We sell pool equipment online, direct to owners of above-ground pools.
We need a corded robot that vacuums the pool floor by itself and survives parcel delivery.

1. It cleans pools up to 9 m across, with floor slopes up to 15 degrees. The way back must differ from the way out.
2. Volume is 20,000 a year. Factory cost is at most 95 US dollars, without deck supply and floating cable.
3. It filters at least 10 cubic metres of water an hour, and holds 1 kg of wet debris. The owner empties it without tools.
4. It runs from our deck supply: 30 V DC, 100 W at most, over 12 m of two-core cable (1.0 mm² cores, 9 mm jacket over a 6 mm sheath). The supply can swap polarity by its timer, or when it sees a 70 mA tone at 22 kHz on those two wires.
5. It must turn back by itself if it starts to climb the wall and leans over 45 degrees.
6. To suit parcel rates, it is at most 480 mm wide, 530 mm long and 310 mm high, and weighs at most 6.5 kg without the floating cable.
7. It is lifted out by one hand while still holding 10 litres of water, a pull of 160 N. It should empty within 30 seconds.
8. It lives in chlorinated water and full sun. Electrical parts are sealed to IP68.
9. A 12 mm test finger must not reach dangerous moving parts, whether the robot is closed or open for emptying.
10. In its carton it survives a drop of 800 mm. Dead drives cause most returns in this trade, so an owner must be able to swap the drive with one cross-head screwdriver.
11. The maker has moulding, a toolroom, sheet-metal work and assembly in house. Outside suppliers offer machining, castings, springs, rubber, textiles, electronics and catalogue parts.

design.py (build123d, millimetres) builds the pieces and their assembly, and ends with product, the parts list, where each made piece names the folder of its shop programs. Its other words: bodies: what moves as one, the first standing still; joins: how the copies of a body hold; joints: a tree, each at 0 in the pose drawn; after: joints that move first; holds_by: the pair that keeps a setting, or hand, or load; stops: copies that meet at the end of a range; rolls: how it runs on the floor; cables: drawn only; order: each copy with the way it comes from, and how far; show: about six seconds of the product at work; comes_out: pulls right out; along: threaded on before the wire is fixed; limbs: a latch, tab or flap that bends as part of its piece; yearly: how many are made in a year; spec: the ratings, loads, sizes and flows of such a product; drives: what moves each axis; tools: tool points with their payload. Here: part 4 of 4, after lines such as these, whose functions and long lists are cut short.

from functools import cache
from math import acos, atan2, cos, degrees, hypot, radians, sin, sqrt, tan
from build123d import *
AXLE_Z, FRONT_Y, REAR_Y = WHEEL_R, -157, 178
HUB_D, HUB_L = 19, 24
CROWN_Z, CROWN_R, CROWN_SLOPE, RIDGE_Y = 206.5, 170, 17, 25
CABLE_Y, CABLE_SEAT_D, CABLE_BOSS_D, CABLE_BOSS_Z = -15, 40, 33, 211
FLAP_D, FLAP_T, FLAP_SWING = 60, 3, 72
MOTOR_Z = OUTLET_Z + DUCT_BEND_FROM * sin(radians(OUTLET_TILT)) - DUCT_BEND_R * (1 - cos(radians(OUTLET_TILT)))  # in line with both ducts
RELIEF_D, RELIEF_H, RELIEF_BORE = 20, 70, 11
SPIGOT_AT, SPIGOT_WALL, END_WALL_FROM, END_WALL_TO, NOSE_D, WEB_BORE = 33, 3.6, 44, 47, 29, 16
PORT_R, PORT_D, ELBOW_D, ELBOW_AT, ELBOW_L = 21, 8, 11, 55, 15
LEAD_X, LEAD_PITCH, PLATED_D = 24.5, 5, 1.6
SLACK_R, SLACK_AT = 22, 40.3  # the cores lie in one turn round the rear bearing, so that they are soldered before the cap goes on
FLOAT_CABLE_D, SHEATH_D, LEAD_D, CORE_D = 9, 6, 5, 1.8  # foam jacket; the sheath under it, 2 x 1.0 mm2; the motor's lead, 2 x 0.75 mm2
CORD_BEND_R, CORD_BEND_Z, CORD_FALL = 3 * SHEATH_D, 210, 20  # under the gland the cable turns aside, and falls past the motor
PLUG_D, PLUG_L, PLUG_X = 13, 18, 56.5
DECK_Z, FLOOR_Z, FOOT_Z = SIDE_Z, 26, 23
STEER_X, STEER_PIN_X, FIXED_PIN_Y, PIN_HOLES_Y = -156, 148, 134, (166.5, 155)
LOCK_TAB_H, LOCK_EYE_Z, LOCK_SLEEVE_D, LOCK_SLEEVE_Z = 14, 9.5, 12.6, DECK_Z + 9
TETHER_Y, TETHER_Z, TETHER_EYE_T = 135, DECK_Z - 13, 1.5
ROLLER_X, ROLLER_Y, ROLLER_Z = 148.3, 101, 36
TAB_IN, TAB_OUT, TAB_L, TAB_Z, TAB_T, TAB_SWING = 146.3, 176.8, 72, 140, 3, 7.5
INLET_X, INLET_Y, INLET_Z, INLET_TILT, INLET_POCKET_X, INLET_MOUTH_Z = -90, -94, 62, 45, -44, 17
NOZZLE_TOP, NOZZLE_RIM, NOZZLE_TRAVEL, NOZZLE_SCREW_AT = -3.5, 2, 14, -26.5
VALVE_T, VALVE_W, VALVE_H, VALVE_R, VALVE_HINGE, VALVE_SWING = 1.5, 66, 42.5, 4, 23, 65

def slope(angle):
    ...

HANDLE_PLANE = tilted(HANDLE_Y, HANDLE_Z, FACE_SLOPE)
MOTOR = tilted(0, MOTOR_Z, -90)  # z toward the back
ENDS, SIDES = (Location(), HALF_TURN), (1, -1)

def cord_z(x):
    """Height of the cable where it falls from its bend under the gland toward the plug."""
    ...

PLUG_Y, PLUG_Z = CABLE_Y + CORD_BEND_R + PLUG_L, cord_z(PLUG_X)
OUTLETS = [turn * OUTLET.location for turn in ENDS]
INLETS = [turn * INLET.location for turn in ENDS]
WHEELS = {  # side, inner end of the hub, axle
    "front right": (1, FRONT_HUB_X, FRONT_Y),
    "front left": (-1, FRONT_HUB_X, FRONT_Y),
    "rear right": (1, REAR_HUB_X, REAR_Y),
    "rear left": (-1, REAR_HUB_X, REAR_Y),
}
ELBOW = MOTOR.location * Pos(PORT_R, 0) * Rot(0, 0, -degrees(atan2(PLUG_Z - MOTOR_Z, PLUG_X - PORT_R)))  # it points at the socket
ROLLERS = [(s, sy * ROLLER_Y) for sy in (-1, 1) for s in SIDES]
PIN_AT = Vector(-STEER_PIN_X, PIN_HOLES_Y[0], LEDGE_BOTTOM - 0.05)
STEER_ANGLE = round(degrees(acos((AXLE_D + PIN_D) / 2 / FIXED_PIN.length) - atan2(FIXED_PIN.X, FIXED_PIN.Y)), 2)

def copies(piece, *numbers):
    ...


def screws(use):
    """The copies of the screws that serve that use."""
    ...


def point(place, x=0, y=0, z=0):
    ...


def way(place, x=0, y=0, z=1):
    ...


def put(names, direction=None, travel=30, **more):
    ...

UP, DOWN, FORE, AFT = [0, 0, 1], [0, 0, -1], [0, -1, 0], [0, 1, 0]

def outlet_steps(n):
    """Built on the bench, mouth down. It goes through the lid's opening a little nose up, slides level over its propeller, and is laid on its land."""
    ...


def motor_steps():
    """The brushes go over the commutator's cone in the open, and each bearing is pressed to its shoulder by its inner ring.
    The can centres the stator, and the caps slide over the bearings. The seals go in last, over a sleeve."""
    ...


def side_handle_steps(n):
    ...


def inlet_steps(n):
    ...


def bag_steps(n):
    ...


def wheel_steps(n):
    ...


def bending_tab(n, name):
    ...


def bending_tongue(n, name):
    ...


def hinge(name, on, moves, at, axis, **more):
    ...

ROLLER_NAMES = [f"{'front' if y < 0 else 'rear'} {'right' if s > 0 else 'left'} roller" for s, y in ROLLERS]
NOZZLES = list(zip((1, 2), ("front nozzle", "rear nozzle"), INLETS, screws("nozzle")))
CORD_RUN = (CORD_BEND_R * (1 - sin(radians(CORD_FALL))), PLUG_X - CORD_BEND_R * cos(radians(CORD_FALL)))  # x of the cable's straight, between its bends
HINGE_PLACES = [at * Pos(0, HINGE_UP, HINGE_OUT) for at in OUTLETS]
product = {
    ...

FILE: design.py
    "joints": [
        {"name": "lid", "type": "slide", "on": "base", "moves": "lid", "at": [0, 0, DECK_Z], "axis": UP, "range": [0, 100],
         "comes_out": True, "holds_by": "hand", "after": {"right tab": TAB_SWING, "left tab": TAB_SWING}},  # shut, both tabs latch it
        hinge("pump", "lid", "rotor", [0, 0, MOTOR_Z], FORE),  # turning forward about this axis, it blows aft
        *[{"name": name, "type": "slide", "on": "base", "moves": name, "at": point(at, z=NOZZLE_SCREW_AT), "axis": way(at, z=-1),
           "range": [0, NOZZLE_TRAVEL], "holds_by": [screw, f"Inlet nozzle-{n}"]} for n, name, at, screw in NOZZLES],
        *[hinge(name, "lid", name, point(at), way(at, -1, 0, 0), range=[0, FLAP_SWING], holds_by="load")
          for name, at in zip(("front flap", "rear flap"), HINGE_PLACES)],
        # The axle floats in its slots, and swings about whichever end the locking pin holds: 6.5 or 4 degrees, to the left or the right.
        hinge("steering", "base", "rear axle", [STEER_X, REAR_Y, AXLE_Z], DOWN, range=[0, STEER_ANGLE], holds_by="load", slack=True),
        *[hinge(f"{name} wheel", "base" if y < 0 else "rear axle", f"{name} wheel", [side * (x + HUB_L / 2), y, AXLE_Z], [1, 0, 0])
          for name, (side, x, y) in WHEELS.items()],
        *[hinge(name, "base", name, [s * ROLLER_X, y, ROLLER_Z], [1, 0, 0]) for name, (s, y) in zip(ROLLER_NAMES, ROLLERS)],
    ],
    "limbs": [bending_tab(1, "right tab"), bending_tab(2, "left tab"), bending_tongue(1, "front inlet flap"), bending_tongue(2, "rear inlet flap")],
    "stops": [
        {"joint": "lid", "at": 0, "between": ["Top housing-1", "Bottom housing-1"]},
        *[{"joint": name, "at": end, "between": [f"Inlet nozzle-{n}", screw]} for n, name, _, screw in NOZZLES for end in (0, NOZZLE_TRAVEL)],
        {"joint": "steering", "at": 0, "between": ["Rear axle-1", "Bottom housing-1"]},
        {"joint": "steering", "at": STEER_ANGLE, "between": ["Rear axle-1", "Plastic screw-1"]},
        *[{"joint": name, "at": 0, "between": [f"Outlet flap-{n}", f"Outlet grille-{n}"]} for n, name in enumerate(("front flap", "rear flap"), 1)],
    ],
    "rolls": {"along": FORE, "wheels": [[f"{name} wheel", f"Tread-{n}"] for n, name in enumerate(WHEELS, 1)]},
    # 100 W in and about 70 W out at 2800 rpm; the supply's current limit sets the peak.
    # The other 30 W leave through the steel can, which lies in the pump's water; the supply stops a motor that runs dry.
    "drives": [{"joint": "pump", "by": ["Stator-1", "Armature-1"], "rated": 0.24, "peak": 0.5, "speed": 2800 * 6, "brake": False}],
    "tools": [{"on": "Inlet nozzle-1", "at": [INLET_X, INLET_Y - INLET_Z + INLET_MOUTH_Z, INLET_MOUTH_Z], "payload_kg": 1}],
    # One rail: 30 V DC, 3.3 A (7 A at the start), from the supply on the pool deck, which is a cabinet of its own.
    # It holds the fuse and limits the current; its H-bridge reverses the rail by time, and its on/off button and timer cut it.
    # Floating cable 2 x 1.0 mm2 -> gland -> cord clamp -> plug and socket -> motor lead -> board J1 -> brushes -> armature.
    # The cable comes as a finished lead: relief and gland are threaded on before its plug is moulded, and the plug passes the lid's hole and the lock nut.
    # The board's tilt sender lives on the same two wires. When the cleaner leans over 45 degrees it draws 70 mA at 22 kHz,
    # far above the commutator's 560 Hz; the supply filters that tone out of its current, and reverses.
    # No brake, encoder or fan. The 12.2 m of floating cable are drawn only inside the strain relief
    "cables": [
        {"d": FLOAT_CABLE_D, "finish": "dark grey rubber", "through": [  # the floating cable, as far as its foam jacket goes
            ["lid", [0, CABLE_Y, CROWN_Z + RELIEF_H - 6], DOWN],
            ["lid", [0, CABLE_Y, CABLE_BOSS_Z + 6], DOWN],
        ]},
        {"d": SHEATH_D, "finish": "black rubber", "through": [  # its sheath runs on unbroken, through the cord clamp into the plug
            ["lid", [0, CABLE_Y, CABLE_BOSS_Z + 6], DOWN],
            ["lid", [0, CABLE_Y, CORD_BEND_Z], DOWN],
            *[["lid", [x, CABLE_Y, cord_z(x)], [1, 0, -slope(CORD_FALL)]] for x in CORD_RUN],
            ["lid", [PLUG_X, PLUG_Y - PLUG_L, PLUG_Z], AFT],
        ]},
        {"d": LEAD_D, "finish": "black rubber", "through": [  # the motor's lead
            ["lid", [PLUG_X, PLUG_Y + PLUG_L, PLUG_Z], AFT],
            ["lid", point(ELBOW, ELBOW_L, 0, ELBOW_AT), way(ELBOW, -1, 0, 0)],
        ]},
        *[{"d": CORE_D, "finish": colour, "through": [  # its two cores, which run on to the board
            ["lid", point(Pos(PLUG_X, PLUG_Y + PLUG_L, PLUG_Z), *way(ELBOW, 0, -s, 0)), AFT],
            *[["lid", point(ELBOW, x, -s, ELBOW_AT), way(ELBOW, -1, 0, 0)] for x in (ELBOW_L, 5)],
            *[["lid", point(ELBOW, 0, -s, z), FORE] for z in (ELBOW_AT - 5, END_WALL_FROM - 3)],
            *[["lid", point(MOTOR.location * Rot(0, 0, a), SLACK_R + s, 0, SLACK_AT), way(MOTOR.location * Rot(0, 0, a), 0, 1, 0)] for a in range(60, 360, 60)],
            ["lid", [LEAD_X, SPIGOT_AT, MOTOR_Z + s * LEAD_PITCH / 2], FORE],
        ]} for s, colour in zip(SIDES, ("black rubber", "red rubber"))],
        {"d": 2, "finish": "black rubber", "through": [  # the locking pin's tether
            ["base", [PIN_AT.X, PIN_AT.Y, PIN_AT.Z - LOCK_EYE_Z], FORE],
            ["base", [PIN_AT.X, 148, 42], [0.2, -1, -0.3]],
            ["base", [-130, 136, 44], [1, 0, 0.3]],
            ["base", [-4.5, TETHER_Y, TETHER_Z - TETHER_EYE_T / 2], [1, 0, 0]],
        ]},
    ],
    "order": [
        put("Bottom housing-1"),
        put(copies("Drain valve"), DOWN, 15),
        put(copies("Roller", 1, 2, 3, 4), DOWN, 50),
        *[put(copies("Roller pin", n, n + 2), [s, 0, 0], 35) for n, s in enumerate(SIDES, 1)],
        put(copies("Locking tab"), UP, 30),
        *[put(name, [s, 0, 0], 40) for name, s in zip(screws("tab"), SIDES)],
        *inlet_steps(1), *inlet_steps(2),
        put(copies("Plastic screw"), UP, 30), put(copies("Acorn nut"), DOWN, 20),
        *[put(f"Axle bushing-{n}", [s, 0, 0], 15) for n, s in enumerate(SIDES, 1)],
        put(["Front axle-1", "Rear axle-1"], [1, 0, 0], 400),
        *[step for n in (1, 2, 3, 4) for step in wheel_steps(n)],
        put("Tether eye-1", DOWN, 20), put(screws("tether"), DOWN, 20), put("Locking pin-1", DOWN, 30),
        *bag_steps(1), *bag_steps(2),
        {"group": "lid", "steps": [
            put("Top housing-1"),
            {"group": "handle", "steps": [put("Handle bow-1"), put("Handle strip-1", way(HANDLE_PLANE.location, z=-1), 30)]},
            put("@handle", way(HANDLE_PLANE.location), 20), put(screws("handle"), way(HANDLE_PLANE.location, z=-1), 25),
            *side_handle_steps(1), *side_handle_steps(2),
            put("Cable gland-1", UP, 20), put("Gland nut-1", DOWN, 20), put("Strain relief-1", UP, 40),
            put("Cord clamp-1", DOWN, 20), put(screws("cord"), DOWN, 25),
            {"group": "motor", "steps": motor_steps()},
            put("@motor", DOWN, 150), put(copies("Motor clamp"), DOWN, 70), put(screws("clamp"), DOWN, 25),
            *outlet_steps(1), *outlet_steps(2),
            {"group": "connector", "steps": [put("Cable plug-1"), put("Plug clip-1", FORE, 25), put("Motor socket-1", AFT, 15)]},
            put("@connector", DOWN, 120), put(screws("clip"), DOWN, 25),
            put("Motor screen-1", DOWN, 110), put(screws("screen"), DOWN, 25),
        ]},
        put("@lid", UP, 110),
    ],
    "show": [
        {"move": {"pump": 720, "rear flap": FLAP_SWING, "front inlet flap": VALVE_SWING, "rear inlet flap": VALVE_SWING}, "seconds": 0.8},
        {"move": {"pump": 3600, "roll": 400}, "seconds": 2, "steady": True},
        {"move": {"pump": 3240, "rear flap": 0, "front flap": FLAP_SWING, "steering": STEER_ANGLE}, "seconds": 1},
        {"move": {"pump": 0, "roll": 0}, "seconds": 2, "steady": True},
        {"move": {"front flap": 0, "steering": 0, "front inlet flap": 0, "rear inlet flap": 0}, "seconds": 0.6},
    ],
    "spec": {
        "size": [430, 475, None],
        "grams": 5460,
        "volts": 30, "watts": 100, "ip": 68,
        "loads": [{"on": "Handle bow-1", "newtons": 160, "way": way(HANDLE_PLANE.location)}],  # lifted out with 10 litres of water and full bags
        "flows": [
            {"of": "water", "bar": 0.05, "in": point(INLETS[0], z=-36), "out": point(OUTLETS[1], 20, -10, 12),
             "open": {"rear flap": FLAP_SWING, "front inlet flap": VALVE_SWING}},
            {"of": "water", "bar": 0.05, "in": point(INLETS[1], z=-36), "out": point(OUTLETS[0], 20, -10, 12),
             "open": {"front flap": FLAP_SWING, "rear inlet flap": VALVE_SWING}},
        ],
    },
}
